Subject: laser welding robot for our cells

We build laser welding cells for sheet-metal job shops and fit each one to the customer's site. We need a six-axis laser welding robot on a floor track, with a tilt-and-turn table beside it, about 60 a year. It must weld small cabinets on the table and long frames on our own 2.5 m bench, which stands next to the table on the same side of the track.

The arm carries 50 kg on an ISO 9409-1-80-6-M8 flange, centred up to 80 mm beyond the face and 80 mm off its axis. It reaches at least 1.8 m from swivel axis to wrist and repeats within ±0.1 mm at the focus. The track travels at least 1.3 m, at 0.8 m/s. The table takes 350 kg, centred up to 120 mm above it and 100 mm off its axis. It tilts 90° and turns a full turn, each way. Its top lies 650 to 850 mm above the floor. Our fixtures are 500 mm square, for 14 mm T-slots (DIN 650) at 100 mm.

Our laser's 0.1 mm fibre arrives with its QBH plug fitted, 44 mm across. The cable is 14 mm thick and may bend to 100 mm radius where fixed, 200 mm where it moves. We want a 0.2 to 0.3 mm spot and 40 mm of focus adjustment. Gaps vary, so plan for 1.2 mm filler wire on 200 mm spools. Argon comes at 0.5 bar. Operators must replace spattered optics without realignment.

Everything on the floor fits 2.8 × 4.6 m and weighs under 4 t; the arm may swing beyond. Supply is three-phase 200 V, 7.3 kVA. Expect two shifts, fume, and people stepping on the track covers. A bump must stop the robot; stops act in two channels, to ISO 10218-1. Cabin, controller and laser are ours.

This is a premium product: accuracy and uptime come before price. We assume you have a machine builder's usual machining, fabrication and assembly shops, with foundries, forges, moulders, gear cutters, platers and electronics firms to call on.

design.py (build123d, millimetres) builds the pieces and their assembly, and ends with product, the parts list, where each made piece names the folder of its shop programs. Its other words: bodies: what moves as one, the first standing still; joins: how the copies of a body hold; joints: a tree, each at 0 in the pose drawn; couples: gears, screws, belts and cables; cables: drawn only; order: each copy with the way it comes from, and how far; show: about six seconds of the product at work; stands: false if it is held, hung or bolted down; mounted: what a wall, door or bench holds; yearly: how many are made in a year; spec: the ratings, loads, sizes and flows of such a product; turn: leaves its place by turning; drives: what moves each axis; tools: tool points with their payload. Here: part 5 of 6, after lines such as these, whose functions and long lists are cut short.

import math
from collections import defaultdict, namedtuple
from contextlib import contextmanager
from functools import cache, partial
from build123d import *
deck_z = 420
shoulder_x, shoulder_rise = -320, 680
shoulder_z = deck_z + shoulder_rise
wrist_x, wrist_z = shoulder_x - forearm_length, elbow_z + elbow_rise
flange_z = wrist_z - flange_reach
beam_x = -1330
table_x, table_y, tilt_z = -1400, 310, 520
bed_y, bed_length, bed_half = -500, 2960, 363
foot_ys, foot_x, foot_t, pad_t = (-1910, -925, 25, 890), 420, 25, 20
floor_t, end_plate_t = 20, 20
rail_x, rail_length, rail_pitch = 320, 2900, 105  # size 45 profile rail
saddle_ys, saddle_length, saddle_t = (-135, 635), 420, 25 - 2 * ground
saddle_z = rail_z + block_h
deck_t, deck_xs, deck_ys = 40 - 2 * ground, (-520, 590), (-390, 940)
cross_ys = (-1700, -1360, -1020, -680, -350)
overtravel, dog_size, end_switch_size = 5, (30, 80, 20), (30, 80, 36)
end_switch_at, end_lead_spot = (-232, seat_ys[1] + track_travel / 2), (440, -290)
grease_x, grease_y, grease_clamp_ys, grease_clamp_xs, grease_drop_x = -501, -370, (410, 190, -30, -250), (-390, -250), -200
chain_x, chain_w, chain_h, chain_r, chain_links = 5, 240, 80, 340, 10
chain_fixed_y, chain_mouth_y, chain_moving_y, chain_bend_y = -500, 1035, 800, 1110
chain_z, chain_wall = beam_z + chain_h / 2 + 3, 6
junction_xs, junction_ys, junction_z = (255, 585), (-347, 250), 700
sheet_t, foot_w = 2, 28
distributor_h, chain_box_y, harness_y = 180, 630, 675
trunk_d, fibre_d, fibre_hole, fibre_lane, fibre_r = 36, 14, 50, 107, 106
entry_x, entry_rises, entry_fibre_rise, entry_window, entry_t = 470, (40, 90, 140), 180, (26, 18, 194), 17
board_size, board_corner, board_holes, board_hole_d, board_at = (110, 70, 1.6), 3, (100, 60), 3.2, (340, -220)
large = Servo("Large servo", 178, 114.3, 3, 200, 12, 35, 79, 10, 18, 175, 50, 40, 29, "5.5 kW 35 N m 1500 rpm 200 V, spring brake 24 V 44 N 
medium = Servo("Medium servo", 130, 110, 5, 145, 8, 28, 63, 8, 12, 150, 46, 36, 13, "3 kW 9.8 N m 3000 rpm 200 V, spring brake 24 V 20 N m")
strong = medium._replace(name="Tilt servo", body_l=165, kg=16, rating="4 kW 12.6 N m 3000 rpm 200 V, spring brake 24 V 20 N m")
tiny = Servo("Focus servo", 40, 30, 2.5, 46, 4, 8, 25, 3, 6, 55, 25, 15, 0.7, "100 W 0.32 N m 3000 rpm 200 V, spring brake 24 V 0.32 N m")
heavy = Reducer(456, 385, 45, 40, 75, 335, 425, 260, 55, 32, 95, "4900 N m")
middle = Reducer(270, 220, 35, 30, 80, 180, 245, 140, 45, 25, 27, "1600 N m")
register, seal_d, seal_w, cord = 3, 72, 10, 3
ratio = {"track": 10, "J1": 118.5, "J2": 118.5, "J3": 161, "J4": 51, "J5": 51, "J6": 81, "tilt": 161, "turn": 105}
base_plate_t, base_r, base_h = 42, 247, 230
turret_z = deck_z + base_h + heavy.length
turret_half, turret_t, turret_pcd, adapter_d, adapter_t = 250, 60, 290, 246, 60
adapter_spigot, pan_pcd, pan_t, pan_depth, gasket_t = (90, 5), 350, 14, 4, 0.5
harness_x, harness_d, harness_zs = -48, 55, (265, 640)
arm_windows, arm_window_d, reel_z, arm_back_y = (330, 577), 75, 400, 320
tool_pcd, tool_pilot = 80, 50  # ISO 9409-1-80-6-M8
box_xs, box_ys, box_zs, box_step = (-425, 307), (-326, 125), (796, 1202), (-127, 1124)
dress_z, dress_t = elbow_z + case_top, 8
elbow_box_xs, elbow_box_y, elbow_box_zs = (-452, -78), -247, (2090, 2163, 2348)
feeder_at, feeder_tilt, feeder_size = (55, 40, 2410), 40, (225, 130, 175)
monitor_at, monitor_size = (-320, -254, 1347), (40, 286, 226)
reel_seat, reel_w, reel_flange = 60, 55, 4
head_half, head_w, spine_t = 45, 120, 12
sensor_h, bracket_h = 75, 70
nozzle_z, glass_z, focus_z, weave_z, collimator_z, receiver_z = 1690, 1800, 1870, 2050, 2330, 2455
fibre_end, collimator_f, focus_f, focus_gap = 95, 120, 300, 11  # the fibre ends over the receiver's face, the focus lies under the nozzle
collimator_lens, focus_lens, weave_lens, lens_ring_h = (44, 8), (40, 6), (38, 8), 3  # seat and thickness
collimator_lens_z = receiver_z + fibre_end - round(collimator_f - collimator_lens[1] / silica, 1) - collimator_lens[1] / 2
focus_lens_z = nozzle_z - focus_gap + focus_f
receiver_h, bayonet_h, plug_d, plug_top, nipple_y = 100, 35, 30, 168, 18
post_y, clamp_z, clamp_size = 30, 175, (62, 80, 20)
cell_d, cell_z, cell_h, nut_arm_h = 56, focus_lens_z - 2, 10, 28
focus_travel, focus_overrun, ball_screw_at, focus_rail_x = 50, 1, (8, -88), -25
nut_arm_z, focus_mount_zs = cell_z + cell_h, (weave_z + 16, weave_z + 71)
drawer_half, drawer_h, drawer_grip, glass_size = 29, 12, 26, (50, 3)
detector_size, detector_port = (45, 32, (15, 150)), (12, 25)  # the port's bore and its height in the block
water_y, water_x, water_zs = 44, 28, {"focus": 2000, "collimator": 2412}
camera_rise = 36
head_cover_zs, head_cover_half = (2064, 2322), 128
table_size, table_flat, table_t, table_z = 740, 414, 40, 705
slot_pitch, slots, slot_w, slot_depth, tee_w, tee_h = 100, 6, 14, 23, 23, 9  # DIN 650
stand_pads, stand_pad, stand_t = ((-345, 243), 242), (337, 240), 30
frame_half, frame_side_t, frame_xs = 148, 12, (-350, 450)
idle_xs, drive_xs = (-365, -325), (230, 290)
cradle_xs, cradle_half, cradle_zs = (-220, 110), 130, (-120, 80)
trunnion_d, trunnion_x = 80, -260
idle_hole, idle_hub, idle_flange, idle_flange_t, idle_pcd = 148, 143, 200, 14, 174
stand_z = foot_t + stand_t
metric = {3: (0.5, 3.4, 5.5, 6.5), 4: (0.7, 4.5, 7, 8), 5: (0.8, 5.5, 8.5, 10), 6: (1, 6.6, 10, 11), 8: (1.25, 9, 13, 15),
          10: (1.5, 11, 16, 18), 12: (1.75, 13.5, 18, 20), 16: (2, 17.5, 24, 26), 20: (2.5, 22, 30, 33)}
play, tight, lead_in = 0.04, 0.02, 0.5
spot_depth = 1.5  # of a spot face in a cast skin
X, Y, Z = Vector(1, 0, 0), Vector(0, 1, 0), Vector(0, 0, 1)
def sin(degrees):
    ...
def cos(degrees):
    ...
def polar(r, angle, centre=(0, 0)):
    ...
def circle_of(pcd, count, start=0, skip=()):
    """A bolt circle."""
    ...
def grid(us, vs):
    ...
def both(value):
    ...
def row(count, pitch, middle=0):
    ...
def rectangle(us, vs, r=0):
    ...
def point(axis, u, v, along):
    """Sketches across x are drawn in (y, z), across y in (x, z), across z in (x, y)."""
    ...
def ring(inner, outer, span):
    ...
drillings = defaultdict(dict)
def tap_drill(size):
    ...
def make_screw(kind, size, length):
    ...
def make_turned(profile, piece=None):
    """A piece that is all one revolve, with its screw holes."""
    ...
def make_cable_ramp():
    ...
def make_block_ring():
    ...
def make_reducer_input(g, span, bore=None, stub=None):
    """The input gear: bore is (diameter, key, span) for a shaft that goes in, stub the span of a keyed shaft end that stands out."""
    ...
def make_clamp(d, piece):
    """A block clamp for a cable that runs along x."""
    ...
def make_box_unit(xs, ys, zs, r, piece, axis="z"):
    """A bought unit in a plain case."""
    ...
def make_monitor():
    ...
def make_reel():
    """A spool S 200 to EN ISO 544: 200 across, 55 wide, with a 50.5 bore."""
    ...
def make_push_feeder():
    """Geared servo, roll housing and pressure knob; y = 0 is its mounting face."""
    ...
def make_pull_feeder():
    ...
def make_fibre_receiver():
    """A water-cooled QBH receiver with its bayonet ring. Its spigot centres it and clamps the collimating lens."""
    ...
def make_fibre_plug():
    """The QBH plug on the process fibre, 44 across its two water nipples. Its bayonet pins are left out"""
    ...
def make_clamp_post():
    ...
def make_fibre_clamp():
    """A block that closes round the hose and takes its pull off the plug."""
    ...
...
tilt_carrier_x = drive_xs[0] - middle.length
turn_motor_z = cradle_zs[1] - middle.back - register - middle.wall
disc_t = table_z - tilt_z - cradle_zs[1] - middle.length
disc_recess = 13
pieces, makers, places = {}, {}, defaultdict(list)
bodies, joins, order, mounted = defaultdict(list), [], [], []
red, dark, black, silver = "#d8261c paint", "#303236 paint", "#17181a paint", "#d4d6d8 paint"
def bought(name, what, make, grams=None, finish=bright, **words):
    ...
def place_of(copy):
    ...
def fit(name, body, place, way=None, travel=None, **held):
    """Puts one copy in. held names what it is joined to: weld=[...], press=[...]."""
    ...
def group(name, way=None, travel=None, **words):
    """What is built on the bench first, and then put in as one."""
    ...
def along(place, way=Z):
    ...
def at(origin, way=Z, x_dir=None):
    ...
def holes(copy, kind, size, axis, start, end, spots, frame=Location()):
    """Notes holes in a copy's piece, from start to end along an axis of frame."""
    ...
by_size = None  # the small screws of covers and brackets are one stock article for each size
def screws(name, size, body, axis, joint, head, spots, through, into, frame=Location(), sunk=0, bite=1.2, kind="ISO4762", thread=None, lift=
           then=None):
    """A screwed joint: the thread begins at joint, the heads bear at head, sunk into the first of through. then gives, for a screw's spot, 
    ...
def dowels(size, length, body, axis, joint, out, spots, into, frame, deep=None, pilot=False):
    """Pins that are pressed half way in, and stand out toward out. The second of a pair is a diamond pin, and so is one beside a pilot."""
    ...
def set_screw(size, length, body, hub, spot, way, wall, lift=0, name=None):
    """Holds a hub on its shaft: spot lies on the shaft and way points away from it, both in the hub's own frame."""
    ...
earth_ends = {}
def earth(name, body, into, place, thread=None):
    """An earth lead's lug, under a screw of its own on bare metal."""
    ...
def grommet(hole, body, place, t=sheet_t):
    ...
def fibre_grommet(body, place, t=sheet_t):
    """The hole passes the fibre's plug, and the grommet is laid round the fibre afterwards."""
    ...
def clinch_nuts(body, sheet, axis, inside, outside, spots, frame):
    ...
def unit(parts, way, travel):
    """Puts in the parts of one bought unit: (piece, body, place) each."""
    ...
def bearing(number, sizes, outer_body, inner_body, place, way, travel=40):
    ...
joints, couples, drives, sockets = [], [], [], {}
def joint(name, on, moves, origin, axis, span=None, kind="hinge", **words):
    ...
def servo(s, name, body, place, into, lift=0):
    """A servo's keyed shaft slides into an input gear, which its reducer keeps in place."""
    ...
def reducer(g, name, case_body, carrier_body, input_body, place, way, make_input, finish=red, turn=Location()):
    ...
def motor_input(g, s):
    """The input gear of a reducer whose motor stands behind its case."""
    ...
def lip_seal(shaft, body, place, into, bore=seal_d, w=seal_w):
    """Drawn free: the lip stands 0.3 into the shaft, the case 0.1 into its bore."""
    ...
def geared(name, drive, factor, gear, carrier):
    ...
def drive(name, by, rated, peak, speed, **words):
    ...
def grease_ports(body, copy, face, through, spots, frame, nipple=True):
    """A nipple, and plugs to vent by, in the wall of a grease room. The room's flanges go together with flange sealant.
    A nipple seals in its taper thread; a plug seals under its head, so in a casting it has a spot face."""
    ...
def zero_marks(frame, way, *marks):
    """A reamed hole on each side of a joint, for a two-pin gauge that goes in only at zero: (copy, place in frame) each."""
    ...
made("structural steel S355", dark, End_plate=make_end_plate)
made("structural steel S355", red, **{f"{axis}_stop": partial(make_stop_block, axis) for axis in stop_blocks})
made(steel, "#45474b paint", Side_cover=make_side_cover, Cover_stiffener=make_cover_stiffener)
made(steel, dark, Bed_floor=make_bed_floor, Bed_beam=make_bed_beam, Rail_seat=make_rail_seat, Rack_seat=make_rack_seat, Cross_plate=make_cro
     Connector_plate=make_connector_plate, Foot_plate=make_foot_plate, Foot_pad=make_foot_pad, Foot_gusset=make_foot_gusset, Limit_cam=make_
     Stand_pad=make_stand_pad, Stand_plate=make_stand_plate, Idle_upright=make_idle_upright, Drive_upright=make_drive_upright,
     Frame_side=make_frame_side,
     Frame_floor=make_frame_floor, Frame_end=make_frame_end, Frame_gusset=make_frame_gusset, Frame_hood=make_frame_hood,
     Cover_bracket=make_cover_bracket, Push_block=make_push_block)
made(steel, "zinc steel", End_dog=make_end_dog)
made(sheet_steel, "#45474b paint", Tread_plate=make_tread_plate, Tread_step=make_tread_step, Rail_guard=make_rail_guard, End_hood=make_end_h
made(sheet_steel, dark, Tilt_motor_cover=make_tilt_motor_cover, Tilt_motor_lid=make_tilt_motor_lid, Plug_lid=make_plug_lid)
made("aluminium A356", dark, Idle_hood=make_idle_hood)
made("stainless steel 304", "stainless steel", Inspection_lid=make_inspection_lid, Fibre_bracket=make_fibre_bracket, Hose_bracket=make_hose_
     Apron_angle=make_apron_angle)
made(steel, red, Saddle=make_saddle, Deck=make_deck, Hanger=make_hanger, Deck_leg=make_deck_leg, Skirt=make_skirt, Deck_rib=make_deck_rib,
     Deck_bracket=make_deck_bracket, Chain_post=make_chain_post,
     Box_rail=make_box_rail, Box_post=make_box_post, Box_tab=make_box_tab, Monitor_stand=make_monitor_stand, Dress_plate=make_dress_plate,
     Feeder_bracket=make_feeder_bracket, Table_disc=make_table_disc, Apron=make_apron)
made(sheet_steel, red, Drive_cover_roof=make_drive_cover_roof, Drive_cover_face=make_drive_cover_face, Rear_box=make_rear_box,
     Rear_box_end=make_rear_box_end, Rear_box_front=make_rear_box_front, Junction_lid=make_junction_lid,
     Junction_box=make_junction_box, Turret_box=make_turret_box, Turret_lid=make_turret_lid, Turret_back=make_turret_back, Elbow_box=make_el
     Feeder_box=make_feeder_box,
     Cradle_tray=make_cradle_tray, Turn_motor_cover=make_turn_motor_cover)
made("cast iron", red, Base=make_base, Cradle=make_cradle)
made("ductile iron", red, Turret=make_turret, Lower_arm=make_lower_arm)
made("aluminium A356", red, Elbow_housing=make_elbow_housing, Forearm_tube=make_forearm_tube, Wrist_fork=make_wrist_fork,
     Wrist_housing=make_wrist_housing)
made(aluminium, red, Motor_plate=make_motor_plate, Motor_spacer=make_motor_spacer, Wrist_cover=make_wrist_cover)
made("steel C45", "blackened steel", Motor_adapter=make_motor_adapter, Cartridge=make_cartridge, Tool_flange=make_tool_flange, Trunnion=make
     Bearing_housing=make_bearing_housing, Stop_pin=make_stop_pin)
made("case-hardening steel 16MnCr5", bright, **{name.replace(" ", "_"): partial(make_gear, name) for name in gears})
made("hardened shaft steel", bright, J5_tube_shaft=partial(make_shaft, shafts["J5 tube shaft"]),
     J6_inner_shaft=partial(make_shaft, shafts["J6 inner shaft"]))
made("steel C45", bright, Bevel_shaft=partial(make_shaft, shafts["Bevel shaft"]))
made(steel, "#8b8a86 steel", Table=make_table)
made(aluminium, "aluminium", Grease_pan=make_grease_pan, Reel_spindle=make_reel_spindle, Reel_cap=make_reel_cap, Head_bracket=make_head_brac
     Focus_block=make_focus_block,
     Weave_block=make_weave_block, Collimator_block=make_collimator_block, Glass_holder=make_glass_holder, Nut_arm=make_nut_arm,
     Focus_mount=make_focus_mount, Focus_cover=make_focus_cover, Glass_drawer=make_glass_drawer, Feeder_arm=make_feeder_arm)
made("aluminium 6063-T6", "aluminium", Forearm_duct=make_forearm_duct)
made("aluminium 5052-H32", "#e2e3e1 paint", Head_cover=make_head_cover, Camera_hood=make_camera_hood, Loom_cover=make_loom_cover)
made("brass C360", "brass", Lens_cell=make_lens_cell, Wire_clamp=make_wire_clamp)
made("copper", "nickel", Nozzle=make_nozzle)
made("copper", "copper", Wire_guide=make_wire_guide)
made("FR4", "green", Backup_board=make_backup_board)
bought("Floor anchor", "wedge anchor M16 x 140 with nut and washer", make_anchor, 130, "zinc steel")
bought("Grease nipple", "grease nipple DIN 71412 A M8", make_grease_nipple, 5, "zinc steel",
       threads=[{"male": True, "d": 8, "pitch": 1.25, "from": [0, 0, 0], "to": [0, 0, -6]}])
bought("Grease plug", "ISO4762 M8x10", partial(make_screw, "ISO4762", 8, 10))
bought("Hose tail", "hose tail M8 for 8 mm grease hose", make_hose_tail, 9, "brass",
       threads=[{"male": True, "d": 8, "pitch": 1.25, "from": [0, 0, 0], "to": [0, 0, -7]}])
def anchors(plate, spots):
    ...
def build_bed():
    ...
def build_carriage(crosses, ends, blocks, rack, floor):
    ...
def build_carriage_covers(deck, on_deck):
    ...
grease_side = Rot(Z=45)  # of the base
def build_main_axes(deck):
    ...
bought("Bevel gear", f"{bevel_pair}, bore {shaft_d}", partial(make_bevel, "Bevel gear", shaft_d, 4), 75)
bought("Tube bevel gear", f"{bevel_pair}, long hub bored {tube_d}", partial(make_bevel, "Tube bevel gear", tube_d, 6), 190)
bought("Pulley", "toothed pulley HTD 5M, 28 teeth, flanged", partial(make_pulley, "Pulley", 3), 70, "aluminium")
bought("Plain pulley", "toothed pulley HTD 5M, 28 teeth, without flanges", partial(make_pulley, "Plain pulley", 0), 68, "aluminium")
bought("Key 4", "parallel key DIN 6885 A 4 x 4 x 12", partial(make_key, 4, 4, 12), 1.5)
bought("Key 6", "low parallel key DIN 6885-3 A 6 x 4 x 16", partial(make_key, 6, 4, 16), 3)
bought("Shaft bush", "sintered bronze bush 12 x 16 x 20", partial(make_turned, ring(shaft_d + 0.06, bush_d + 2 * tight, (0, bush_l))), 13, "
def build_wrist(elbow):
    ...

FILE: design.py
def build_head(tool_flange):
    def on_beam(z):
        return Pos(beam_x, 0, z)

    wrist, beam, level = Pos(wrist_x, 0, 0), on_beam(0), flange_z - sensor_h
    dowels(8, 16, "head", "z", flange_z, -1, [polar(tool_pcd / 2, 30)], tool_flange, wrist)
    sensor = fit(bought("Shock sensor", "collision sensor with two-channel switch, ISO 9409-1-80-6-M8", make_shock_sensor, 2400, "#2c2a2e paint"),
                 "head", Pos(wrist_x, 0, flange_z), -Z, 30)
    holes(sensor, "clear", 8.04, "z", flange_z, flange_z - 9, [polar(tool_pcd / 2, 30)], wrist)
    screws("Sensor screw", 8, "head", "z", flange_z, flange_z - 20, circle_of(tool_pcd, 6), [sensor], tool_flange, wrist, sunk=sensor_h - 20)
    bracket = fit("Head bracket", "head", Pos(wrist_x, 0, level - bracket_h), -Z, 30)
    screws("Bracket screw", 8, "head", "z", level, level - 45, circle_of(tool_pcd, 6, 30), [bracket], sensor, wrist, sunk=bracket_h - 45, bite=1.5)
    spine = fit("Head spine", "head", Pos(beam_x + head_half, 0, spine_zs[0]), -X, 60)
    screws("Spine screw", 6, "head", "x", head_half + spine_t, head_half + 6.5, grid((-30, 0, 30), (level - 14, level - bracket_h + 14)), [spine],
           bracket, beam, sunk=6.5, bite=2)

    optics = partial(bought, finish="clear", material="glass")

    def lens(name, what, make, grams, size, body, z, land, travel):
        """A lens on its ledge, under a soft ring that takes up the heat's growth: no glue lies near the beam."""
        fit(optics(name, f"fused silica {what}, coated for 1080 nm", make, grams), body, on_beam(z), Z, travel)
        fit(bought(f"Lens ring {size}", f"FKM ring {size - 4} x {size - 0.2} x {lens_ring_h + 0.5}",
                   partial(make_turned, ring(size - 4, size - 0.2, (0, lens_ring_h + 0.5))), 1.5, "black rubber", material="rubber FKM"),
            body, on_beam(z + land), Z, travel)

    def water_way(copy, z):
        """A cross drilling between two fittings, plugged under the spine."""
        holes(copy, "clear", tap_drill(8), "x", head_half, -water_x - 3, [(water_y, z)], beam)
        holes(copy, "tap", 8, "x", head_half, head_half - 9, [(water_y, z)], beam)
        fit(bought("Water plug, thread sealant", "ISO4026 M8x8", partial(make_screw, "ISO4026", 8, 8)), "head",
            beam * at((head_half - 0.5, water_y, z), X), X, 15)
        holes(copy, "tap", 10, "y", head_w / 2, head_w / 2 - 9.5, grid(both(water_x), [z]), beam)
        holes(copy, "clear", 5, "y", head_w / 2, water_y, grid(both(water_x), [z]), beam)
        for x in both(water_x):
            fit("Water fitting", "head", beam * at((x, head_w / 2, z), Y, X if x > 0 and z > weave_z else -X), Y, 20)

    def tie(copy, into, joint, end):
        """Four screws draw a block onto the weave block: their 30 kN keep the joint shut up to 600 N m."""
        head = joint + math.copysign(tie_grip, end - joint)
        holes(copy, "clear", metric[6][1], "z", joint, head, tie_spots, beam)
        screws(by_size, 6, "head", "z", joint, head, tie_spots, [copy], into, beam, sunk=abs(end - head), bite=2)

    bought("Block O-ring", f"O-ring {block_ring} x {cord} FKM", make_block_ring, 2, "black rubber", material="rubber FKM")
    for name, hose in (("Gas fitting", "6 mm hose"), ("Water fitting", "6 mm water hose")):
        bought(name, f"push-in elbow fitting M10 for {hose}", make_elbow_fitting, 22, "brass",
               threads=[{"male": True, "d": 10, "pitch": 1.5, "from": [0, 0, 0], "to": [0, 0, -7]}])
    side, slide_z = -head_w / 2, nut_arm_z + nut_arm_h / 2
    with group("optics", -X, 100):
        focus = fit("Focus block", "head", on_beam(focus_z))
        water_way(focus, water_zs["focus"])
        what = "miniature ball guide size 12, rail 100 long with one long carriage, light preload"
        rail = fit(bought("Focus rail", what, make_focus_rail, 65), "head", beam * Pos(focus_rail_x, side, weave_z - 50), -Y, 20)
        screws("Focus rail screw", 3, "head", "y", side, side - 3.5, grid([focus_rail_x], row(4, 25, weave_z - 50)), [rail], focus, beam, sunk=4.5, bite=2)
        carriage = fit(bought("Focus carriage", what, make_focus_carriage, 54), "focus", beam * Pos(focus_rail_x, side, slide_z), Z, 80)
        with group("lens slide", Z, 130):
            cell = fit("Lens cell", "focus", on_beam(cell_z))
            d, t = focus_lens
            lens("Focus lens", f"lens {d - 0.1}, f {focus_f}", partial(make_lens, d, t, focus_f, 1), 14, d, "focus", focus_lens_z, t / 2, 30)
            nut_arm = fit("Nut arm", "focus", on_beam(nut_arm_z), Z, 30)
            screws("Nut arm screw", 3, "focus", "z", nut_arm_z, nut_arm_z + 10, circle_of(48, 4, 45), [nut_arm], cell, beam, bite=1.6, lift=20)
        screws("Carriage screw", 3, "focus", "y", *nut_arm_ys, grid(row(2, 20, focus_rail_x), row(2, 20, slide_z)), [nut_arm], carriage, beam, bite=1)
        dowels(8, 16, "head", "z", weave_z, 1, block_dowels, focus, beam)
        with group("weave unit", Z, 30):
            weave = fit("Weave block", "head", on_beam(weave_z))
            fit(optics("Beam splitter", "dichroic beam splitter cube 40, in its 46 mount",
                       partial(make_box_unit, both(23), both(23), (0, cube), 6, None), 190), "head", on_beam(weave_z + 12), -Z, 70)
            set_screw(6, 20, "head", weave, (23, 0, 12 + cube / 2), X, head_half - 23)
            what, place = "hollow-shaft servo motor 24 V 60 W, 0.25 N m, 3000 rpm, with bearings and encoder", on_beam(weave_z + weave_floor)
            (d, h), (bore, t) = weave_motor, weave_lens
            thread, ledge = {"d": bore, "pitch": 0.5}, weave_z + weave_floor + h - 20
            stator, rotor = unit([
                (bought("Weave motor stator", what, partial(make_turned, [(24.05, 0), ((d - play) / 2, 0), ((d - play) / 2, h), (24.05, h), (24.05, h - 8),
                                                                          (28.05, h - 8), (28.05, 8), (24.05, 8)]), 620, black), "head", place),
                (bought("Weave motor rotor", what, partial(make_turned, [(16, 1), (24, 1), (24, 8.05), (28, 8.05), (28, h - 8.05), (24, h - 8.05),
                                                                         (24, h - 1), (bore / 2, h - 1), (bore / 2, h - 20), (16, h - 20)]), 330,
                        threads=[{"male": False, **thread, "from": [0, 0, h - 1], "to": [0, 0, h - 11]}]), "weave", place)], Z, 80)
            set_screw(6, 20, "head", weave, (0, (d - play) / 2, weave_h - h / 2), Y, (head_w - d + play) / 2)
            lens("Weave lens", f"wedge plate {bore - 0.1} x {t}", partial(make_turned, rectangle((0, bore / 2 - 0.05), (0, t))), 20, bore, "weave",
                 ledge, t, 30)
            fit(bought("Lens nut", f"lens retaining ring M{bore} x 0.5", make_retaining_ring, 4, "blackened steel",
                       threads=[{"male": True, **thread, "from": [0, 0, 0], "to": [0, 0, 6]}]), "weave", on_beam(ledge + t + lens_ring_h), Z, 20)
            fit(bought("Seam camera", "C-mount camera with lens, 24 V 2 W", make_camera, 110, black), "head",
                Pos(beam_x - head_half, 0, weave_z + camera_rise), -X, 40)
            barrel = camera_rise - (25 - 3 * play) / 2
            set_screw(6, 20, "head", weave, (7 - head_half, 0, barrel), -Z, barrel)
        tie(focus, weave, weave_z, focus_z)
        dowels(8, 16, "head", "z", focus_z, -1, holder_dowels, focus, beam)
        with group("nozzle unit", -Z, 40):
            holder = fit("Glass holder", "head", on_beam(glass_z))
            fit("Nozzle", "head", on_beam(nozzle_z), -Z, 30)
            set_screw(6, 20, "head", holder, (play - 12, 0, 7), -X, 24 + play)
        holes(holder, "ream", 8, "z", focus_z, focus_z - 10, holder_dowels, beam)
        screws(by_size, 5, "head", "z", focus_z, focus_z - 30, grid(both(26), both(36)), [holder], focus, beam, sunk=glass_h - 30,
               bite=1.8)
        dowels(8, 16, "head", "z", collimator_z, 1, block_dowels, weave, beam)
        with group("collimator", Z, 30):
            collimator = fit("Collimator block", "head", on_beam(collimator_z))
            water_way(collimator, water_zs["collimator"])
            for z in row(2, 14, collimator_z + collimator_h / 2):
                holes(collimator, "tap", 4, "x", -head_half, 8 - head_half, [(0, z)], beam)
                fit(bought("Face screw, thread lock", "ISO7380 M4x6", partial(make_screw, "ISO7380", 4, 6)), "head", beam * at((-head_half, 0, z), -X), -X, 12)
            d, t = collimator_lens
            lens("Collimator lens", f"lens {d - 0.1}, f {collimator_f}", partial(make_lens, d, t, collimator_f, -1), 22, d, "head", collimator_lens_z, t / 2, 50)
            fit("Block O-ring", "head", on_beam(collimator_z + (groove_depth - weave_motor_room) / 2), -Z, 20)
        tie(collimator, weave, collimator_z, receiver_z)
        what = "water-cooled QBH receiver with the plug of the 100 um process fibre"
        receiver, _ = unit([(bought("Fibre receiver", what, make_fibre_receiver, 1150, "aluminium"), "head", on_beam(receiver_z)),
                            (bought("Fibre plug", what, make_fibre_plug, 250, "stainless steel"), "head", on_beam(receiver_z))], Z, 40)
        screws("Receiver screw", 5, "head", "z", receiver_z, receiver_z + 10, grid(both(30), both(45)), [receiver], collimator, beam, bite=1.8)
    bought("Clamp post", f"hexagon spacer M5 x {clamp_z - receiver_h}, male-female", make_clamp_post, 50, "zinc steel",
           threads=[{"male": True, "d": 5, "pitch": 0.8, "from": [0, 0, 0], "to": [0, 0, -8]}])
    spots, top = grid([0], both(post_y)), on_beam(receiver_z)
    holes(receiver, "tap", 5, "z", receiver_h, receiver_h - 10, spots, top)
    posts = unit([("Clamp post", "head", top * Pos(*spot, receiver_h)) for spot in spots], Z, 20)
    clamp = fit(bought("Fibre clamp", f"split strain relief clamp for {hose_d} mm hose", make_fibre_clamp, 170, "aluminium"), "head", top * Pos(0, 0, clamp_z), Z, 30)
    for spot, post in zip(spots, posts):
        screws("Fibre clamp screw", 5, "head", "z", clamp_z, clamp_z + clamp_size[2], [spot], [clamp], post, top, bite=1.5)
    for copy, z in ((weave, weave_z), (collimator, collimator_z)):
        holes(copy, "ream", 8, "z", z, z + 10, block_dowels, beam)
    for copy, zs in ((focus, (1915, 2030)), (weave, (2140, 2300)), (collimator, (2350, 2430))):
        screws("Block screw", 6, "head", "x", head_half, head_half + spine_t, grid(both(52), zs), [spine], copy, beam, bite=2)
    joint("weave", "head", "weave", (beam_x, 0, collimator_z - h / 2), Z)
    drives.append({"joint": "weave", "by": [stator, rotor], "rated": 0.25, "peak": 0.7, "speed": 18000, "brake": False})

    holes(holder, "tap", 10, "y", -46, -35, [(0, glass_z + 40)], beam)
    holes(holder, "clear", 6, "y", -46, -10, [(0, glass_z + 40)], beam)
    fit("Gas fitting", "head", beam * at((0, -46, glass_z + 40), -Y), -Y, 20)
    floor, (d, t) = focus_z - drawer_h, glass_size
    with group("glass drawer", -X, 100):
        fit("Glass drawer", "head", on_beam(floor))
        fit(optics("Cover glass", f"cover glass {d - 0.1} x {t}, coated for 1080 nm", partial(make_turned, rectangle((0, d / 2 - 0.05), (0, t))), 13),
            "head", on_beam(floor + glass_ledge), Z, 30)
        fit(bought("Glass seal", "silicone seal ring 44 x 49.6 x 4.6", partial(make_turned, ring(44, 49.6, (0, 4.6))), 2.3, "white rubber",
                   material="silicone"), "head", on_beam(floor + glass_ledge + t), Z, 30)
    spot = (-14, floor + drawer_h / 2)
    holes(holder, "tap", 4, "y", 46, drawer_half, [spot], beam)
    fit(bought("Drawer screw", "knurled thumb screw DIN 464 M4x30, stainless", make_thumb_screw, 10, "stainless steel",
               threads=[{"male": True, "d": 4, "pitch": 0.7, "from": [0, 0, 0], "to": [0, 0, -30]}]), "head",
        beam * at(point("y", *spot, drawer_half - 0.1 + 30), Y), Y, 30)

    valve = fit(bought("Gas valve", "solenoid valve 24 V 5 W with flow regulator, for shielding gas", partial(make_box_unit, (-142, -82), (-85, -45),
        (-62, -8), 4, "Gas valve", "y"), 480, silver),
                "head", Pos(wrist_x, 0, level), -Y, 40)
    screws("Valve screw", 4, "head", "y", -45, -85, grid((-133, -91), [level - 35]), [valve], bracket, wrist, bite=1.6, thread=15)
    detector = fit(bought("Glass monitor", "photodiode detector for a soiled cover glass, 24 V", make_glass_monitor, 450, "#b9bbb8 paint"),
                   "head", Pos(beam_x - head_half, 0, focus_z), -X, 40)
    holes(focus, "clear", detector_port[0], "x", -head_half, -18, [(0, focus_z + detector_port[1])], beam)
    screws("Detector screw", 4, "head", "x", -head_half, -head_half - detector_size[0], [(-13, focus_z + 45), (13, focus_z + 75)], [detector], focus,
           beam, bite=1.6)

    # The support takes the screw's thrust, and its collars stop the nut 1 past each end of the range: the guide carries only the lens
    low, high = focus_mount_zs
    axis, what = beam * Pos(*ball_screw_at), "ball screw 10 x 2 with flanged nut, stop collars and a fixed support of two angular contact bearings"
    with group("focus drive", -Y, 60):
        mount = fit("Focus mount", "head", on_beam(low))
        with group("ball screw", -Z, 60):
            screw, nut, support = unit([(bought("Ball screw", what, make_ball_screw, 85), "focus rotor", axis * Pos(0, 0, low) * Rot(Z=90)),
                                        (bought("Ball nut", what, make_ball_nut, 60), "focus", axis * Pos(0, 0, nut_arm_z)),
                                        (bought("Screw support", what, make_screw_support, 130, "blackened steel"), "head", axis * Pos(0, 0, low))], None, None)
            coupling = fit(bought("Focus coupling", "disc coupling 6 / 8, 20 x 25, with keyway", make_focus_coupling, 18, "aluminium"), "focus rotor",
                           axis * Pos(0, 0, screw_end_z) * Rot(Z=90), Z, 20)
            set_screw(3, 6, "focus rotor", coupling, (-2.5, 0, -4.5), -X, 7.5)
        screws("Support screw", 4, "head", "z", low, low - support_size[1], circle_of(support_size[3], 4, 45), [support], mount, axis, bite=1.6)
        motor = servo(tiny, "focus", "head", axis * Pos(0, 0, high) * Rot(Z=90) * Rot(X=180), mount)
        holes(mount, "clear", 4, "y", side - focus_cover_depth, ball_screw_at[1] - 14, [(ball_screw_at[0], screw_end_z + 9)], beam)  # for the driver
        set_screw(3, 6, "focus rotor", coupling, (-tiny.shaft / 2, 0, 9), -X, 6, lift=20)
    screws("Focus mount screw", 5, "head", "y", side, side - focus_cover_depth, grid(both(35), (low + 10, high - 10)), [mount], weave, beam, bite=1.5)
    screws("Ball nut screw", 4, "focus", "z", nut_arm_z, nut_arm_z + ball_nut_size[1], circle_of(ball_nut_size[3], 2), [nut], nut_arm, axis, bite=1.6)
    joint("focus", "head", "focus", (beam_x + focus_rail_x, side - 5, slide_z), Z, both(focus_travel / 2), "slide")
    geared("focus rotor", "focus", 180, screw, nut)
    drive("focus", motor, 850, 2500, 50)
    cover = fit("Focus cover", "head", Pos(beam_x, side, low), -Y, 70)
    screws("Focus cover screw", 4, "head", "y", side, side - focus_cover_depth, [*grid([36.5], (1955, 2015)), (-30, low - focus_cover_h + 7)], [cover], focus,
           beam, bite=1.6)

    hose = fit("Hose bracket", "head", Pos(beam_x, -head_w / 2, 2345), -Y, 40)
    screws("Hose bracket screw", 5, "head", "y", -head_w / 2, -head_w / 2 - 3, grid(both(22), [2365]), [hose], collimator, beam, bite=1.6)

    bought("Head terminals", "terminal box with keyed plugs: 48 poles and a gas way", partial(make_box_unit, both(36), (-100, -18), (85, 148), 5,
        "Head terminals"), 350, silver)
    terminals = fit("Head terminals", "head", place_of(hose), Z, 40)
    screws("Panel screw", 4, "head", "z", 85, 82, grid(both(29), (-92, -28)), [hose], terminals, place_of(hose), bite=1, kind="ISO7380")

    front = -head_half
    arm = fit("Feeder arm", "head", Pos(beam_x + front, 0, collimator_z), -X, 40)
    screws("Feeder arm screw", 5, "head", "x", front, front - 6, grid([42], (collimator_z + 26, collimator_z + 56)), [arm], collimator, beam,
           bite=1.6)
    feeder = fit(bought("Pull feeder", "wire pull feeder with geared flat servo 24 V 30 W and encoder", make_pull_feeder, 900, silver), "head",
                 Pos(beam_x + front, *pull_feeder_at), X, 60)
    screws("Feeder arm screw", 5, "head", "x", front, front - 6, grid(row(2, 44, pull_feeder_at[0]), [pull_feeder_at[1]]), [arm], feeder, beam,
           bite=1.6)
    slide = fit(bought("Wire slide", "dovetail cross slide 40 x 40, travel 10 each way, with fine screws and locks", make_wire_slide, 150, black), "head",
                Pos(beam_x, head_w / 2, wire_z), Y, 30)
    screws("Wire slide screw", 3, "head", "y", head_w / 2, head_w / 2 + wire_slide_h - 4, grid(both(16), row(2, 32, wire_z)), [slide], focus, beam, sunk=4,
           bite=2)
    g = wire_guide
    place = Pos(beam_x, wire_y, g["top"])
    mouth = place * Pos(0, -g["r"], -g["straight"]) * Rot(X=-g["angle"]) * Pos(0, g["r"], -g["tip"])
    with group("wire guide", Y, 40):
        clamp = fit("Wire clamp", "head", Pos(beam_x, wire_y, wire_z))
        holes(clamp, "clear", g["d"] + 0.1, "z", wire_z + 12, wire_z - 12, [(0, wire_y)], beam)
        pipe = fit("Wire guide", "head", place, -Z, 45, solder=[clamp])
        holes(pipe, "tap", 5, "z", 0, 7, [(0, 0)], mouth)
        fit(bought("Wire tip", "screw-in copper tip M5, bore 1.4 for 1.2 wire", make_wire_tip, 4, "copper",
                   threads=[{"male": True, "d": 5, "pitch": 0.8, "from": [0, 0, 0], "to": [0, 0, 5]}]), "head", mouth, along(mouth, -Z), 15)
    screws(by_size, 4, "head", "y", wire_y - wire_clamp_half, wire_y + wire_clamp_half, grid(both(12), [wire_z]), [clamp], slide, beam, bite=1.5)

    with group("head cover", -X, 150):
        cover = fit("Head cover", "head", on_beam(head_cover_zs[0]))
        fit("Camera hood", "head", on_beam(head_cover_zs[0]), -X, 30, weld=[cover])
        fit("Loom cover", "head", on_beam(head_cover_zs[1]), Z, 30, weld=[cover])
        grommet(loom_hole, "head", on_beam(head_cover_zs[1]) * Pos(*loom_spot))
    screws(by_size, 4, "head", "x", front, cover_front, [(48, 2085), (48, 2300), (-48, 2300)], [cover], weave, beam, bite=1.8,
           kind="ISO7380")


def build_dress(turret, adapter, arm, elbow):
    on_turret, on_box = Pos(0, 0, turret_z), Pos(0, 0, box_zs[0])
    rail = fit("Box rail", "turret", on_turret, -Y, 60)
    screws(by_size, 8, "turret", "y", -turret_half, -turret_half - 4, grid((-75, 0, 75), [26]), [rail], turret, on_turret)
    posts = {}
    for place, under, thread in ((on_turret * Pos(0, large.square / 2 + 7, adapter_t) * Rot(Z=180), adapter, None),
                                 (on_turret * Pos(50, -284, rail_level), rail, box_rail.t)):
        posts[post := fit("Box post", "turret", place, Z, 60)] = place
        screws(by_size, 6, "turret", "z", 0, 4, grid(both(22), [-14]), [post], under, place, thread=thread)
    back_spots = grid((-40, 110, 270), [box_low - 18])
    with group("turret lid", path=[[0, 0, 40], [35, 0, 0], [0, 0, 200]]):
        lid = fit("Turret lid", "turret", on_box)
        stand = fit("Monitor stand", "turret", Pos(monitor_at[0] + monitor_size[0] / 2, monitor_at[1], box_zs[1]), Z, 30, weld=[lid])
        clinch_nuts("turret", lid, "y", box_ys[1] - 2 * sheet_t, box_ys[1] - sheet_t, back_spots, on_box)
        bought("Turret terminals", "terminal box with keyed plugs: 144 poles in screened power and signal bays, gas and water ways",
               partial(make_box_unit, (-60, 110), (-170, -10), (box_low - 62, box_low - sheet_t), 6, "Turret terminals"), 1600, "#8d9094 paint")
        terminals = fit("Turret terminals", "turret", on_box, -Z, 60)
        screws("Panel screw", 4, "turret", "z", box_low - sheet_t, box_low, grid((-48, 98), (-158, -22)), [lid], terminals, on_box, bite=1,
               kind="ISO7380")
    for post, place in posts.items():
        screws("Panel screw", 4, "turret", "z", post_h, post_h + sheet_t, grid(both(18), [30]), [lid], post, place, bite=1, kind="ISO7380", thread=4)
    tab_places = [on_box * Pos(x, lid_near, z - sheet_t) for x, z in ((-385, box_h), (-160, box_h), (-70, box_low))]
    tab_places += [on_box * Pos(lid_rear, y, box_low - sheet_t) * Rot(Z=90) for y in (-220, 60)]
    with group("turret box", -Y, 480):
        box = fit("Turret box", "turret", on_box)
        tabs = [fit("Box tab", "turret", place, Z, 20, weld=[box]) for place in tab_places]
    screws("Panel screw", 4, "turret", "y", lid_near, box_ys[0], grid(row(4, 125, -100), [22]), [box], rail, on_box, bite=1, kind="ISO7380", thread=4)
    for tab, place in zip(tabs, tab_places):
        screws("Panel screw", 4, "turret", "z", 0, sheet_t, [(0, 15)], [lid], tab, place, bite=1, kind="ISO7380", thread=tab_size[2])
    fibre_grommet("turret", on_box * Pos(*fibre_lid_spot, box_low))
    back = fit("Turret back", "turret", on_box * Pos(0, box_ys[1], 0), Y, 160)
    screws("Panel screw", 4, "turret", "y", box_ys[1] - sheet_t, box_ys[1], back_spots, [back], None, on_box, bite=1, kind="ISO7380")
    grommet(70, "turret", on_box * at(point("y", *harness_spot, box_ys[1]), Y))
    fibre_grommet("turret", on_box * at(point("y", *fibre_back_spot, box_ys[1]), Y))
    grommet(12, "turret", Pos(*monitor_lead_spot, box_zs[1]))
    what = "12 inch monitor 24 V 15 W, VESA 75"
    screen = bought("Monitor screen", what, partial(make_box_unit, (1 - monitor_size[0] / 2, 4 - monitor_size[0] / 2), both(monitor_size[1] / 2 - 20),
                                                    both(monitor_size[2] / 2 - 20), 0, None), 400, "#3d5a96 plastic")
    monitor, _ = unit([(bought("Monitor", what, make_monitor, 1900, "#d9d6c8 plastic"), "turret", Pos(*monitor_at)),
                       (screen, "turret", Pos(*monitor_at))], -X, 60)
    screws(by_size, 4, "turret", "x", monitor_size[0] / 2, monitor_size[0] / 2 + 4, grid(both(37.5), both(37.5)), [stand], monitor,
           Pos(*monitor_at))

    place = at((shoulder_x, arm_back_y + 2, shoulder_z + reel_z), Y)
    spindle = fit("Reel spindle", "lower arm", place, Y, 40)
    screws("Spindle screw", 6, "lower arm", "z", 0, 10, circle_of(78, 4, 45), [spindle], arm, place)
    what, on_seat = "filler wire 1.2 mm on a spool S 200, 5 kg", place * Pos(0, 0, reel_seat)
    coil = ring(104, 186, (reel_flange, reel_w - reel_flange))
    spool, _ = unit([(bought("Wire spool", what, make_reel, 250, "#e8e8e4 plastic"), "reel", on_seat),
                     (bought("Filler wire", what, partial(make_turned, coil), 5000, "copper"), "reel", on_seat)], Y, 120)
    drag = fit(bought("Drag washer", "felt washer 50 x 70 x 2.5", partial(make_turned, ring(50.2, 70, (-2.5, 0))), 2, "grey felt", material="felt"),
               "lower arm", place * Pos(0, 0, spindle_l), Y, 20)
    fit("Reel cap", "lower arm", place * Pos(0, 0, spindle_l), Y, 30)
    screws("Reel screw", 8, "lower arm", "z", spindle_l, spindle_l + 6, [(0, 0)], [], spindle, place, bite=1.6)
    joint("reel", "lower arm", "reel", (on_seat * Pos(0, 0, reel_w / 2)).position, Y, holds_by=[drag, spool])

    bought("Harness clamp", f"block clamp for {harness_d} mm conduit", partial(make_clamp, harness_d, "Harness clamp"), 120, "#1d1e20 plastic",
           material="PA6")
    for z in harness_zs:
        place = at((shoulder_x + harness_x, arm_back_y + 2, shoulder_z + z), Y, Z)
        clamp = fit("Harness clamp", "lower arm", place, Y, 40)
        screws(by_size, 6, "lower arm", "z", 0, harness_d + 10, grid([0], both(harness_d / 2 + 7.5)), [clamp], arm, place, thread=22)

    top = Pos(shoulder_x, 0, dress_top)
    plate = fit("Dress plate", "elbow", top * Pos(0, 0, -dress_t), Z, 60)
    screws(by_size, 8, "elbow", "z", -dress_t, 0, grid((-128, -62), (-50, 90)), [plate], elbow, top, bite=1.5)
    bracket = fit("Fibre bracket", "elbow", Pos(*fibre_spot, dress_top), Z, 40)
    screws(by_size, 6, "elbow", "z", 0, 4, grid([75], both(25)), [bracket], plate, Pos(*fibre_spot, dress_top), thread=dress_t)
    fit(bought("Fibre guide", f"split cable slide bush, POM, 38 bore, for a {fibre_hole} mm hole", make_fibre_guide, 30, "#1d1e20 plastic", material="POM"),
        "elbow", Pos(*fibre_spot, dress_top + fibre_guide_z), Z, 25, press=[bracket])
    bracket = fit("Feeder bracket", "elbow", top, Z, 60)
    screws("Feeder bracket screw", 6, "elbow", "z", 0, 6, grid((148, 197), (72, 96)), [bracket], plate, top, bite=1, thread=dress_t)
    place = Pos(*feeder_at) * Rot(Y=feeder_tilt)
    feeder = fit(bought("Push feeder", "wire push feeder with geared servo 24 V 80 W and encoder", make_push_feeder, 4200, "#26272a paint"), "elbow",
                 place, -Y, 160)
    screws(by_size, 6, "elbow", "y", 0, 6, grid(both(55), both(35)), [bracket], feeder, place)
    box = fit("Feeder box", "elbow", place, -Y, 160)
    screws("Panel screw", 4, "elbow", "y", sheet_t - feeder_size[1], -feeder_size[1], grid((-80, 0, 80), [-58]), [box], feeder, place, bite=1,
           kind="ISO7380")
    grommet(12, "elbow", place * at((feeder_xs[1], *wire_spot), X))
    with group("elbow box", -Y, 150):
        box = fit("Elbow box", "elbow", top)
        for x, spot, way in zip(elbow_box_span, (low_hose_spot, elbow_lead_spot), (-X, X)):
            grommet(60, "elbow", top * at((x, *spot), way))
        bought("Terminal box", "terminal and valve box with keyed plugs: 108 poles, 2 gas and 4 water ways",
               partial(make_box_unit, (-10, 220), (elbow_box_y + sheet_t, -135), (-200, -80), 6, "Terminal box", "y"), 2600, "#8d9094 paint")
        terminals = fit("Terminal box", "elbow", top, Y, 150)
        screws("Panel screw", 4, "elbow", "y", elbow_box_y + sheet_t, elbow_box_y, grid((10, 200), (-180, -100)), [box], terminals, top, bite=1,
               kind="ISO7380")
    screws(by_size, 5, "elbow", "z", 0, sheet_t, grid((-100, 40, 190), [-126]), [box], plate, top, kind="ISO7380", thread=dress_t)

def build_positioner():
    floor = Pos(table_x, table_y, 0)
    axis = floor * Pos(0, 0, tilt_z)
    pads = [fit("Stand pad", "bed", floor * Pos(x, s * stand_pads[1], 0) * Rot(Z=90 - 90 * s), Z, 60) for x, s in grid(stand_pads[0], (-1, 1))]
    pushers = []
    for pad, (x, s) in zip(pads, grid(stand_pads[0], (-1, 1))):
        end = math.copysign(1, x)
        for spot, turn in (((x + end * (stand_wing[0] + push_gap), s * stand_pads[1]), 90 - 90 * end), ((x, s * (stand_wing[1] + push_gap)), 90 * s)):
            pushers.append(fit("Push block", "bed", floor * Pos(*spot, foot_t) * Rot(Z=turn), Z, 40, weld=[pad]))
        anchors(pad, grid(both(140), [92]))
    with group("positioner frame", Z, 100):
        plate = fit("Stand plate", "bed", floor * Pos(0, 0, foot_t))
        idle, driven = (fit(name, "bed", axis, Z, 50, weld=[plate]) for name in ("Idle upright", "Drive upright"))
        fit("Frame floor", "bed", floor * Pos(0, 0, 150), Z, 560, weld=[idle, driven])
        end = fit("Frame end", "bed", axis * Pos(frame_xs[1], 0, 0), X, 50, weld=[plate])
        for s in (-1, 1):
            side = fit("Frame side", "bed", axis * Pos(0, s * (frame_half + frame_side_t / 2), 0), Y * s, 200, weld=[plate, idle, driven, end])
            for x in (-335, 260):
                fit("Frame gusset", "bed", floor * Pos(x, s * (frame_half + frame_side_t), stand_z) * Rot(Z=90 - 90 * s), Y * s, 200,
                    weld=[plate, side])
        fit("Frame hood", "bed", axis, Z, 220, weld=[driven, end])
    bought("Push screw", "ISO4017 M12x40", partial(make_screw, "ISO4017", 12, 40))
    for pusher in pushers:
        place = place_of(pusher) * at((40 - push_gap, 0, stand_t / 2), X)
        holes(pusher, "tap", 12, "x", push_block[0], 0, [(0, stand_t / 2)], place_of(pusher))
        fit("Push screw", "bed", place, along(place), 45)
    for pad in pads:
        screws("Stand bolt", 16, "bed", "z", foot_t, stand_z, [(-70, 48), (70, 48), (70, -25), (-70, -25)], [plate], pad, place_of(pad),
               kind="ISO4017", thread=foot_t)

    with group("cradle", path=[[-57, 0, 0], [0, 0, 400]]):
        cradle = fit("Cradle", "cradle", axis)
        case, carrier, gear = reducer(middle, "tilt", "bed", "cradle", "tilt rotor", axis * at((drive_xs[0], 0, 0), -X), X, partial(
            make_reducer_input, middle, (drive_xs[0] - tilt_motor_x + strong.pilot_h + 2, middle.length / 2),
            (strong.shaft, strong.key, (drive_xs[0] - tilt_motor_x, drive_xs[0] - tilt_motor_x + strong.shaft_l + 1))), dark)
        screws("Cradle screw", 12, "cradle", "x", tilt_carrier_x, drive_xs[0] + middle.back - 12, circle_of(middle.output_pcd, 10), [carrier], cradle,
               axis, sunk=12)
        turn_case, turn_carrier, turn_gear = reducer(middle, "turn", "cradle", "table", "turn rotor", axis * Pos(0, 0, cradle_zs[1]) * Rot(Z=90), Z,
                                                     motor_input(middle, medium))
        screws("Turn case screw", 10, "cradle", "z", cradle_zs[1], cradle_zs[1] + middle.flange_t, circle_of(middle.case_pcd, 12, 15), [turn_case],
               cradle, axis)
        face = axis * Pos(0, 0, turn_motor_z) * Rot(Z=90)
        lip_seal(middle.input, "cradle", face * Pos(0, 0, medium.pilot_h + 1), cradle)
        turn_motor = servo(medium, "turn", "cradle", face, cradle)
        for turn in (180, 0):
            grease_ports("cradle", cradle, middle.flange / 2 + 7, middle.pilot / 2 - 5, [(0, 54)], axis * Rot(Z=turn), nipple=bool(turn))
        with group("turn motor cover", -Z, 130):
            tray_copy = fit("Cradle tray", "cradle", axis * Pos(0, 0, cradle_zs[0]))
            fit("Turn motor cover", "cradle", axis * Pos(0, 0, cradle_zs[0] - 45), -Z, 30, weld=[tray_copy])
        screws(by_size, 5, "cradle", "z", cradle_zs[0], cradle_zs[0] - sheet_t, grid((-160, 60), both(116)), [tray_copy], cradle, axis,
               kind="ISO7380")
    screws("Tilt case screw", 10, "bed", "x", drive_xs[0], drive_xs[1], circle_of(middle.case_pcd, 12, 15), [driven], case, axis, bite=1.8, lift=190)
    zero_marks(axis, -Y, (case, (drive_xs[0] - middle.flange_t + 8, -middle.flange / 2, 0)), (cradle, (tilt_carrier_x - 6, -104, 0)))
    grease_ports("bed", driven, drive_xs[1], drive_xs[0] + middle.back + register, grid(both(88), [0]), axis * Rot(Z=-90))
    face = axis * at((tilt_motor_x, 0, 0), -X)
    lip_seal(middle.input, "bed", face * Pos(0, 0, strong.pilot_h + 1), driven)
    motor = servo(strong, "tilt", "bed", face, driven, lift=235)
    place, spots = axis * at((idle_xs[0], 0, 0), X), circle_of(idle_pcd, 6)
    with group("idle bearing", -X, 60):
        housing = fit("Bearing housing", "bed", place)
        outer, inner = bearing(6016, idle_bearing, "bed", "cradle", place, -X)
    trunnion = fit("Trunnion", "cradle", axis * at((trunnion_x, 0, 0), -X), -X, 130, press=[inner])
    joins.append([outer, housing, "press"])
    screws("Trunnion screw", 8, "cradle", "x", trunnion_x, idle_xs[0] - 8, circle_of(56, 6), [trunnion], cradle, axis, bite=1.5)
    holes(housing, "clear", 13.5, "z", -idle_flange_t, 0, spots, place)
    bought("Washer M10", "ISO7089 M10", partial(make_turned, ring(10.5, 20, (0, 2))))
    unit([("Washer M10", "bed", place * Pos(*spot, -idle_flange_t - 2)) for spot in spots], -X, 20)
    screws("Bearing housing screw", 10, "bed", "z", 0, -idle_flange_t - 2, spots, [], idle, place)
    joint("tilt", "bed", "cradle", (table_x, table_y, tilt_z), X, (-90, 90))
    geared("tilt rotor", "tilt", ratio["tilt"], gear, carrier)
    drive("tilt", motor, 1600, 4000, 125)

    top = floor * Pos(0, 0, table_z)
    disc = fit("Table disc", "table", top * Pos(0, 0, -disc_t), Z, 40)
    screws("Disc screw", 12, "table", "z", -disc_t, -disc_recess, circle_of(middle.output_pcd, 10), [disc], turn_carrier, top)
    grease_ports("table", disc, -disc_recess, -disc_t, [(0, 0)], top * Rot(X=90), nipple=False)
    zero_marks(axis, -Y, (turn_case, (0, -middle.flange / 2, cradle_zs[1] + middle.flange_t - 8)), (disc, (0, -195, table_z - tilt_z - disc_t + 8)))
    dowels(12, 30, "table", "z", 0, 1, grid(both(slot_pitch), [0]), disc, top, disc_t + register)
    table = fit("Table", "table", top, Z, 60)
    holes(table, "ream", 12, "z", table_t, 0, grid(both(slot_pitch), [0]), top)
    screws("Table screw", 16, "table", "z", 0, table_t - 18, grid(both(slot_pitch), both(slot_pitch)), [table], disc, top, sunk=18, bite=1.1,
           thread=disc_t + register)
    holes(table, "tap", 8, "z", table_t, 0, grid(both(2 * slot_pitch), both(2 * slot_pitch)), top)
    for way, s in grid("xy", (-1, 1)):
        holes(table, "tap", 8, way, s * table_size / 2, s * (table_size / 2 - 14), grid(row(3, slot_pitch), [table_t / 2]), top)
    joint("turn", "cradle", "table", (table_x, table_y, table_z), Z, (-720, 720))
    geared("turn rotor", "turn", ratio["turn"], turn_gear, turn_carrier)
    drive("turn", turn_motor, 875, 2600, 165)

    hood = fit("Idle hood", "bed", axis, -X, 180)
    for s in (-1, 1):
        screws("Idle hood screw", 5, "bed", "y", s * frame_half, s * (idle_hood_half - spot_depth), grid([idle_xs[0] + 7], (-30, -180, -330)), [hood], idle,
               axis, sunk=spot_depth, kind="ISO7380", bite=1)
    place = axis * Pos(frame_xs[1], 0, 0)
    with group("tilt motor cover", X, 120):
        cover = fit("Tilt motor cover", "bed", place)
        lid = fit("Tilt motor lid", "bed", place, Y, 260, weld=[cover])
    for s, half in ((-1, cover), (1, lid)):
        screws(by_size, 5, "bed", "x", frame_xs[1], frame_xs[1] + sheet_t, grid([s * (tilt_cover_half + 17)], (-110, 10)), [half], end, axis,
               kind="ISO7380", thread=frame_side_t)
    lid = fit("Plug lid", "bed", place, X, 30)
    screws(by_size, 5, "bed", "x", frame_xs[1], frame_xs[1] + sheet_t, grid(both(plug_hatch[0] + 12), (-175, -270)), [lid], end, axis, kind="ISO7380",
           thread=frame_side_t)
    earth("stand", "bed", end, axis * at((frame_xs[1], 85, 150 - tilt_z), X, -Z), frame_side_t)
    bought("Cable ramp", "rubber floor cable protector 200 x 25", make_cable_ramp, 1000, "#4a4b4f rubber", material="rubber")
    mounted.append(fit("Cable ramp", "bed", Pos(-630, table_y, 0), Z, 60))


def build_hood(ends):
    hood = fit("End hood", "bed", Pos(0, bed_ends[0], 0), -Y, 160)
    for s in (-1, 1):
        screws("Box screw", 6, "bed", "x", s * bed_half, s * hood_half, grid([bed_ends[0] + end_plate_t / 2], (62, 96)), [hood], ends[s, -1],
               kind="ISO7380")


track = build_bed()
deck_copy, deck_place = build_carriage(*track)
links = build_main_axes(deck_copy)
build_carriage_covers(deck_copy, deck_place)
build_head(build_wrist(links[-1]))
build_dress(*links)
build_positioner()
build_hood(track[1])

for name in ("Base bolt", "Skirt screw", "Foot bolt", "Stand bolt", "Push screw", "Cover bolt, thread lock"):
    pieces[name]["finish"] = "blackened steel"

for name, words in pieces.items():
    tapped = [{"male": False, "d": h.size, "pitch": metric[h.size][0], "from": list(h.start), "to": list(Vector(h.start) - Vector(h.out) * h.depth)}
              for h in drillings[name].values() if h.kind == "tap"]
    if "bought" in words and tapped:
        words["threads"] = words.get("threads", []) + tapped


def copies(name):
    shape = makers[name]()
    return [shape.moved(place) for place in places[name]]


# ======================================================================== Cables and hoses
# The controller stands in its own cabinet and is left out; it takes 7.3 kVA at 3 x 200 V through a 40 A breaker. It feeds the bed's three connectors:
#   drive rail 280 V DC, cut by two contactors in the two-channel stop circuit; each servo has its own amplifier: power trunk
#   brake rail 24 V, 12 A, one fused output for each brake, in the motor's power lead: power trunk
#   control rail 24 V, 10 A, and 5 V, 3 A for the encoders' serial lines, both fused: signal trunk
#   cooling water and shielding gas: media trunk. The laser's fibre lies beside the trunks and passes no terminal box
# J1, J2 (5.5 kW, 42 A, 110 A peak): amplifiers of 47 A, 110 A peak, leads of 4 x 10 + 2 x 1 mm2 (90 C) from the turret terminals.
# Tilt (4 kW, 24 A, 70 A peak): an amplifier of 25 A, 70 A peak, a lead of 4 x 6 + 2 x 1 mm2 from the bed's power connector.
# Track, J3, turn (3 kW, 18 A, 56 A peak): amplifiers of 20 A, 56 A peak, leads of 4 x 4 + 2 x 1 mm2 from the chain's distributor, the terminal box and the bed's power connector.
# J4, J5, J6 (1 kW, 6 A, 17 A peak): amplifiers of 8 A, 17 A peak, leads of 4 x 1.5 + 2 x 0.5 mm2 from the terminal box.
# A servo takes 12 poles (6 for power and brake, 6 for encoder and battery); the head takes 40 with its focus servo, the push feeder 8 and the monitor 4:
#   96 at the elbow, 124 in the turret and 152 on the carriage, with the track's servo, switches and lubricator.
# Focus (100 W, 3 A peak), weave and the two feeders (24 V, 5 A): small amplifiers, leads from the head terminals and the terminal box.
# Both conduits have a bore of 47: the 20 lines up the lower arm fill 52%, and over J1, with two encoder leads and the monitor's, 59%.
# The power of J1 and J2 crosses the swivel beside the conduit, in one screened lead of 8 x 10 + 4 x 1 mm2.
# Bed, deck and positioner have earth leads of 6 mm2; each link is earthed by the fourth core of the motor that is screwed to it.
# Each of the ten absolute encoders has a lead of its own to its amplifier; the battery backs them up through the backup board, at 3.6 V.
# The shock sensor, the track's overtravel switch and the fibre's break monitor go to the stop circuit, which also shuts the beam.
# The two zone switches and the glass monitor go to inputs, gas valve and lubricator hang on outputs, the camera feeds the monitor.
# The cell's interlocked cabin, which is left out, guards the beam, the arm, the rack and the feeders: its doors are in the stop circuit.
# The track's ends are set in the controller, from the absolute encoder. The overtravel switch meets a dog 5 past each end, and the buffers touch at 10.
# The zone switches stop nothing: one sees the step under the last 165 of the stroke, where the carriage slows, the other the cam of the middle zone.
# Each axis is zeroed where the two marks across its joint line up, to within one turn of its motor; the encoder's own angle gives the rest.

cables = []
rubber, foil, green, white, earth_lead = "black rubber", "#d9dadc plastic", "#2f7d5b plastic", "white plastic", "#9ab52a plastic"
yellow = "#d9c23a plastic"


def cable(d, finish, *stops):
    """A name sets the body of the points that follow it. A point is x, y, z, with its direction unless that follows from its neighbours."""
    points = []
    for stop in stops:
        if isinstance(stop, str):
            body = stop
        else:
            points.append((body, Vector(*stop[:3]), Vector(*stop[3:]) if len(stop) > 3 else None))
    through = []
    for k, (body, here, way) in enumerate(points):
        way = way or (here - points[k - 1][1]).normalized() + (points[k + 1][1] - here).normalized()
        through.append([body, [round(c, 1) for c in here], [round(c, 3) for c in way.normalized()]])
    cables.append({"d": d, "finish": finish, "through": through})


def plug(motor, k):
    """The end of a power lead (0) or an encoder lead (1)."""
    return *sockets[motor][k][:3], *(-c for c in sockets[motor][k][3:])


def on(place, spot, way):
    return *(place * Pos(*spot)).position, *along(place, Vector(way))


def shifted(stops, *shift):
    return [stop if isinstance(stop, str) else (*(a + b for a, b in zip(stop, shift)), *stop[3:]) for stop in stops]


def fibre_corner(corner, into, out):
    """A quarter circle round a corner, from the heading into to the heading out."""
    centre = Vector(corner) + (out - into) * fibre_r
    return [(*(centre + (into * sin(a) - out * cos(a)) * fibre_r), *(into * cos(a) + out * sin(a))) for a in row(5, 22.5, 45)]


def chain_bend(lane):
    return [(lane, *polar(chain_r, a, (chain_bend_y, chain_z + chain_r)), 0, -sin(a), cos(a)) for a in row(7, 30)]


def through_chain(lane):
    return [(lane, cross_ys[0], chain_z, *Y), (lane, chain_fixed_y, chain_z, *Y), "carriage", (lane, chain_mouth_y, chain_z, *Y), *chain_bend(lane),
            (lane, chain_moving_y, chain_top, *-Y)]


def lay_track():
    inside, box_top = bed_ends[0] + 15, deck_z + distributor_h
    for (x, z), lane in zip(connector_spots, row(3, 74, chain_x)):
        cable(trunk_d, rubber, "bed", (x, inside, z - 30, *Y), *through_chain(lane), (lane, chain_box_y, box_top, *-Z))

    def feed(socket, x, z, lane, rise):
        """From the power (0) or the signal connector (1) through the bed's floor and the cable ramp to the positioner."""
        side = math.copysign(12, lane)
        return ["bed", (connector_spots[socket][0], inside, z, *Y), (x, cross_ys[0], 142, *Y), (side * 2.8, floor_hole_y - 260, 100 + rise),
                (side * 2.8, floor_hole_y, 55 + rise, 0, 1, -1), (lane, floor_hole_y + 160, 11, *Y),
                (-120 + lane, table_y - 260, 11, -0.3, 1, 0), (-400, table_y + lane, 11, *-X), (-830, table_y + lane, 11, *-X),
                (-903, table_y + side, 58 + rise, -1, 0, 1), (-956, table_y + side, 98 + rise, -1, 0, 0.35)]

    cable(5, earth_lead, "bed", (-117, inside, 95, *Y), earth_ends["bed"])
    cable(5, earth_lead, *feed(0, -52, 194, 1, 20)[:-2], (-895, table_y + 45, 40, -1, 1.2, 0.6), earth_ends["stand"])
    cable(16, rubber, *feed(0, -100, 152, -12, 0), (-1025, table_y - 12, 170, *Z), (sockets["tilt"][0][0], table_y, 340, *Z), plug("tilt", 0))
    cable(7, rubber, *feed(1, -18, 160, -26, 12), (-1020, table_y - 30, 190, *Z), (-1015, table_y - 30, 385, *Z), (-972, table_y - 18, 428, *X),
          (-908, table_y - 1, 428, 1, 0, 0.1), plug("tilt", 1))
    cable(14, rubber, *feed(0, -76, 174, 12, 0), (-1040, table_y + 12, 100, *-X), (-1800, table_y + 6, 100, *-X), (-1870, table_y + 6, 190, *Z),
          (-1870, table_y + 6, 440, *Z), (-1790, table_y + 6, tilt_z, *X),
          "cradle", (-1600, table_y + 6, tilt_z, *X), (-1563, table_y + 5, 505, 1, 0, -1), (-1546, table_y + 2, 468, 0.1, 0, -1), plug("turn", 0))
    cable(7, rubber, *feed(1, 18, 185, 24, 10), (-1040, table_y, 112, *-X), (-1800, table_y - 6, 112, *-X), (-1858, table_y - 6, 190, *Z),
          (-1858, table_y - 6, 440, *Z), (-1790, table_y - 6, tilt_z, *X),
          "cradle", (-1598, table_y - 6, tilt_z, *X), (-1556, table_y - 12, 480, 0.2, 0, -1), (-1505, table_y - 14, 392, 0.5, 0, -1),
          (-1498, table_y - 4, 355, *-Z), plug("turn", 1))


swivel_arch = [(530, 985, 97), (428, 1238, 133), (222, 1335, 180), (72, 1273, 225)]  # x, z, and the heading in degrees


def over_swivel(y, x, z, heading):
    return x, y, z, cos(heading), 0, sin(heading)


def lay_carriage():
    face, box_top = chain_x + 135, deck_z + distributor_h
    cable(14, rubber, "carriage", (face, 690, 589, *X), (245, 660, 592, 1, -0.25, 0.1), (318, 682, 645, 0.1, 0.7, 0.7), plug("track", 0))
    cable(7, rubber, "carriage", (face, 660, 590, *X), (285, 715, 700, 0.2, 0.2, 1), plug("track", 1))
    for rise in entry_rises:
        z = deck_z + rise
        cable(trunk_d, rubber, "carriage", (face, harness_y, z, *X), (entry_x - 120, harness_y, z, *X), (entry_x, harness_y - 120, z, *-Y),
              (entry_x, 120, z, *-Y))
    cable(5, earth_lead, "carriage", (chain_x - 135, 625, 445, *-X), earth_ends["deck"])
    cable(4, rubber, "carriage", (chain_x - 135, 590, 470, *-X), (-170, 506, 470, *-Y))
    # Of the grease lines to the four blocks and the rack, one is drawn
    level = deck_z + 8
    cable(6, white, "carriage", (-206, 470, deck_z + 40, *-X), (-300, 470, deck_z + 40, *-X), (-440, 470, deck_z + 10, *-X),
          (grease_x, grease_clamp_ys[0] + 12, level, *-Y), (grease_x, grease_y + 40, level, *-Y), (grease_x + 40, grease_y, level, *X),
          (grease_clamp_xs[1] + 10, grease_y, level, *X), (grease_drop_x - 20, grease_y, level + 8, *X), (grease_drop_x, grease_y, deck_z - 4, *-Z),
          (grease_drop_x, grease_y, 300, *-Z), (-245, grease_y, 255, *-X), (-rail_x, -290, 255, *Y), (-rail_x, saddle_ys[0] - 85, 255, *Y))
    pan_under = base_h - heavy.back - gasket_t - pan_t
    cable(8, rubber, "carriage", on(Pos(0, 0, deck_z) * grease_side, (0, 110, pan_under - 18), -Z),
          on(Pos(0, 0, deck_z) * grease_side, (0, base_r - 43, 110), Y))
    x, y = board_at
    cable(4, "red rubber", "carriage", (x, y + 80, deck_z + 24, *-Y), (x - 17, y + 42, deck_z + 34, *-Y), (x - 20, y + 22, deck_z + 14, *-Z))
    cable(5, rubber, "carriage", (x + 30, y + 24, deck_z + 14, *Z), (x + 55, y + 55, deck_z + 62, 1, 1, 0), (440, -125, deck_z + 62, *X))
    for k, (start, *run) in enumerate([[(175, deck_ys[0] - 15, 400, *X), (290, deck_ys[0] - 12, 405, *X)], [(-93, deck_ys[0] + 60, deck_under - 15,
        *X), (120, deck_ys[0] - 10, 370, *X), (290, deck_ys[0] - 12, 392, *X)]]):
        x, z = switch_lead_spots[k][0], deck_z + switch_lead_spots[k][1]
        cable(5, rubber, "carriage", start, *run, (x, deck_ys[0] - 12, z - 28, *Z), (x, junction_ys[0] - 8, z, *Y), (x, junction_ys[0] + 8, z, *Y),
              (470 + 20 * k, -150, deck_z + 80, *Y))
    (x, y), level = end_switch_at, saddle_z - end_switch_size[2] / 4
    cable(5, rubber, "carriage", (x, y - end_switch_size[1] / 2, level, *-Y), (x + 16, -270, level - 4, 0.2, -1, 0), (-212, end_lead_spot[1], 280, *Z),
          (-212, end_lead_spot[1], 345, *Z), (-185, end_lead_spot[1], deck_under - 5, *X), (end_lead_spot[0] - 25, end_lead_spot[1], deck_under - 15, *X),
          (*end_lead_spot, deck_under + 5, *Z), (*end_lead_spot, deck_z + 15, *Z), (520, -150, deck_z + 50, *Y))
    # The arch over J1 is 1230 long, and keeps a radius of 195 (3.5 diameters of the conduit) at both ends of the swivel
    for d, y, tied in ((conduit_d, conduit_y, conduit_y), (swivel_lead_d, swivel_lead_y, conduit_y - (conduit_d + swivel_lead_d) / 2 - 1)):
        cable(d, rubber, "carriage", (conduit_xs[0], y, box_top, *Z), (conduit_xs[0], y, junction_z, *Z), *(over_swivel(tied, *spot) for spot in swivel_arch[:2]),
              "turret", *(over_swivel(tied, *spot) for spot in swivel_arch[2:]), (conduit_xs[1], y, box_step[1] - sheet_t, *-Z))
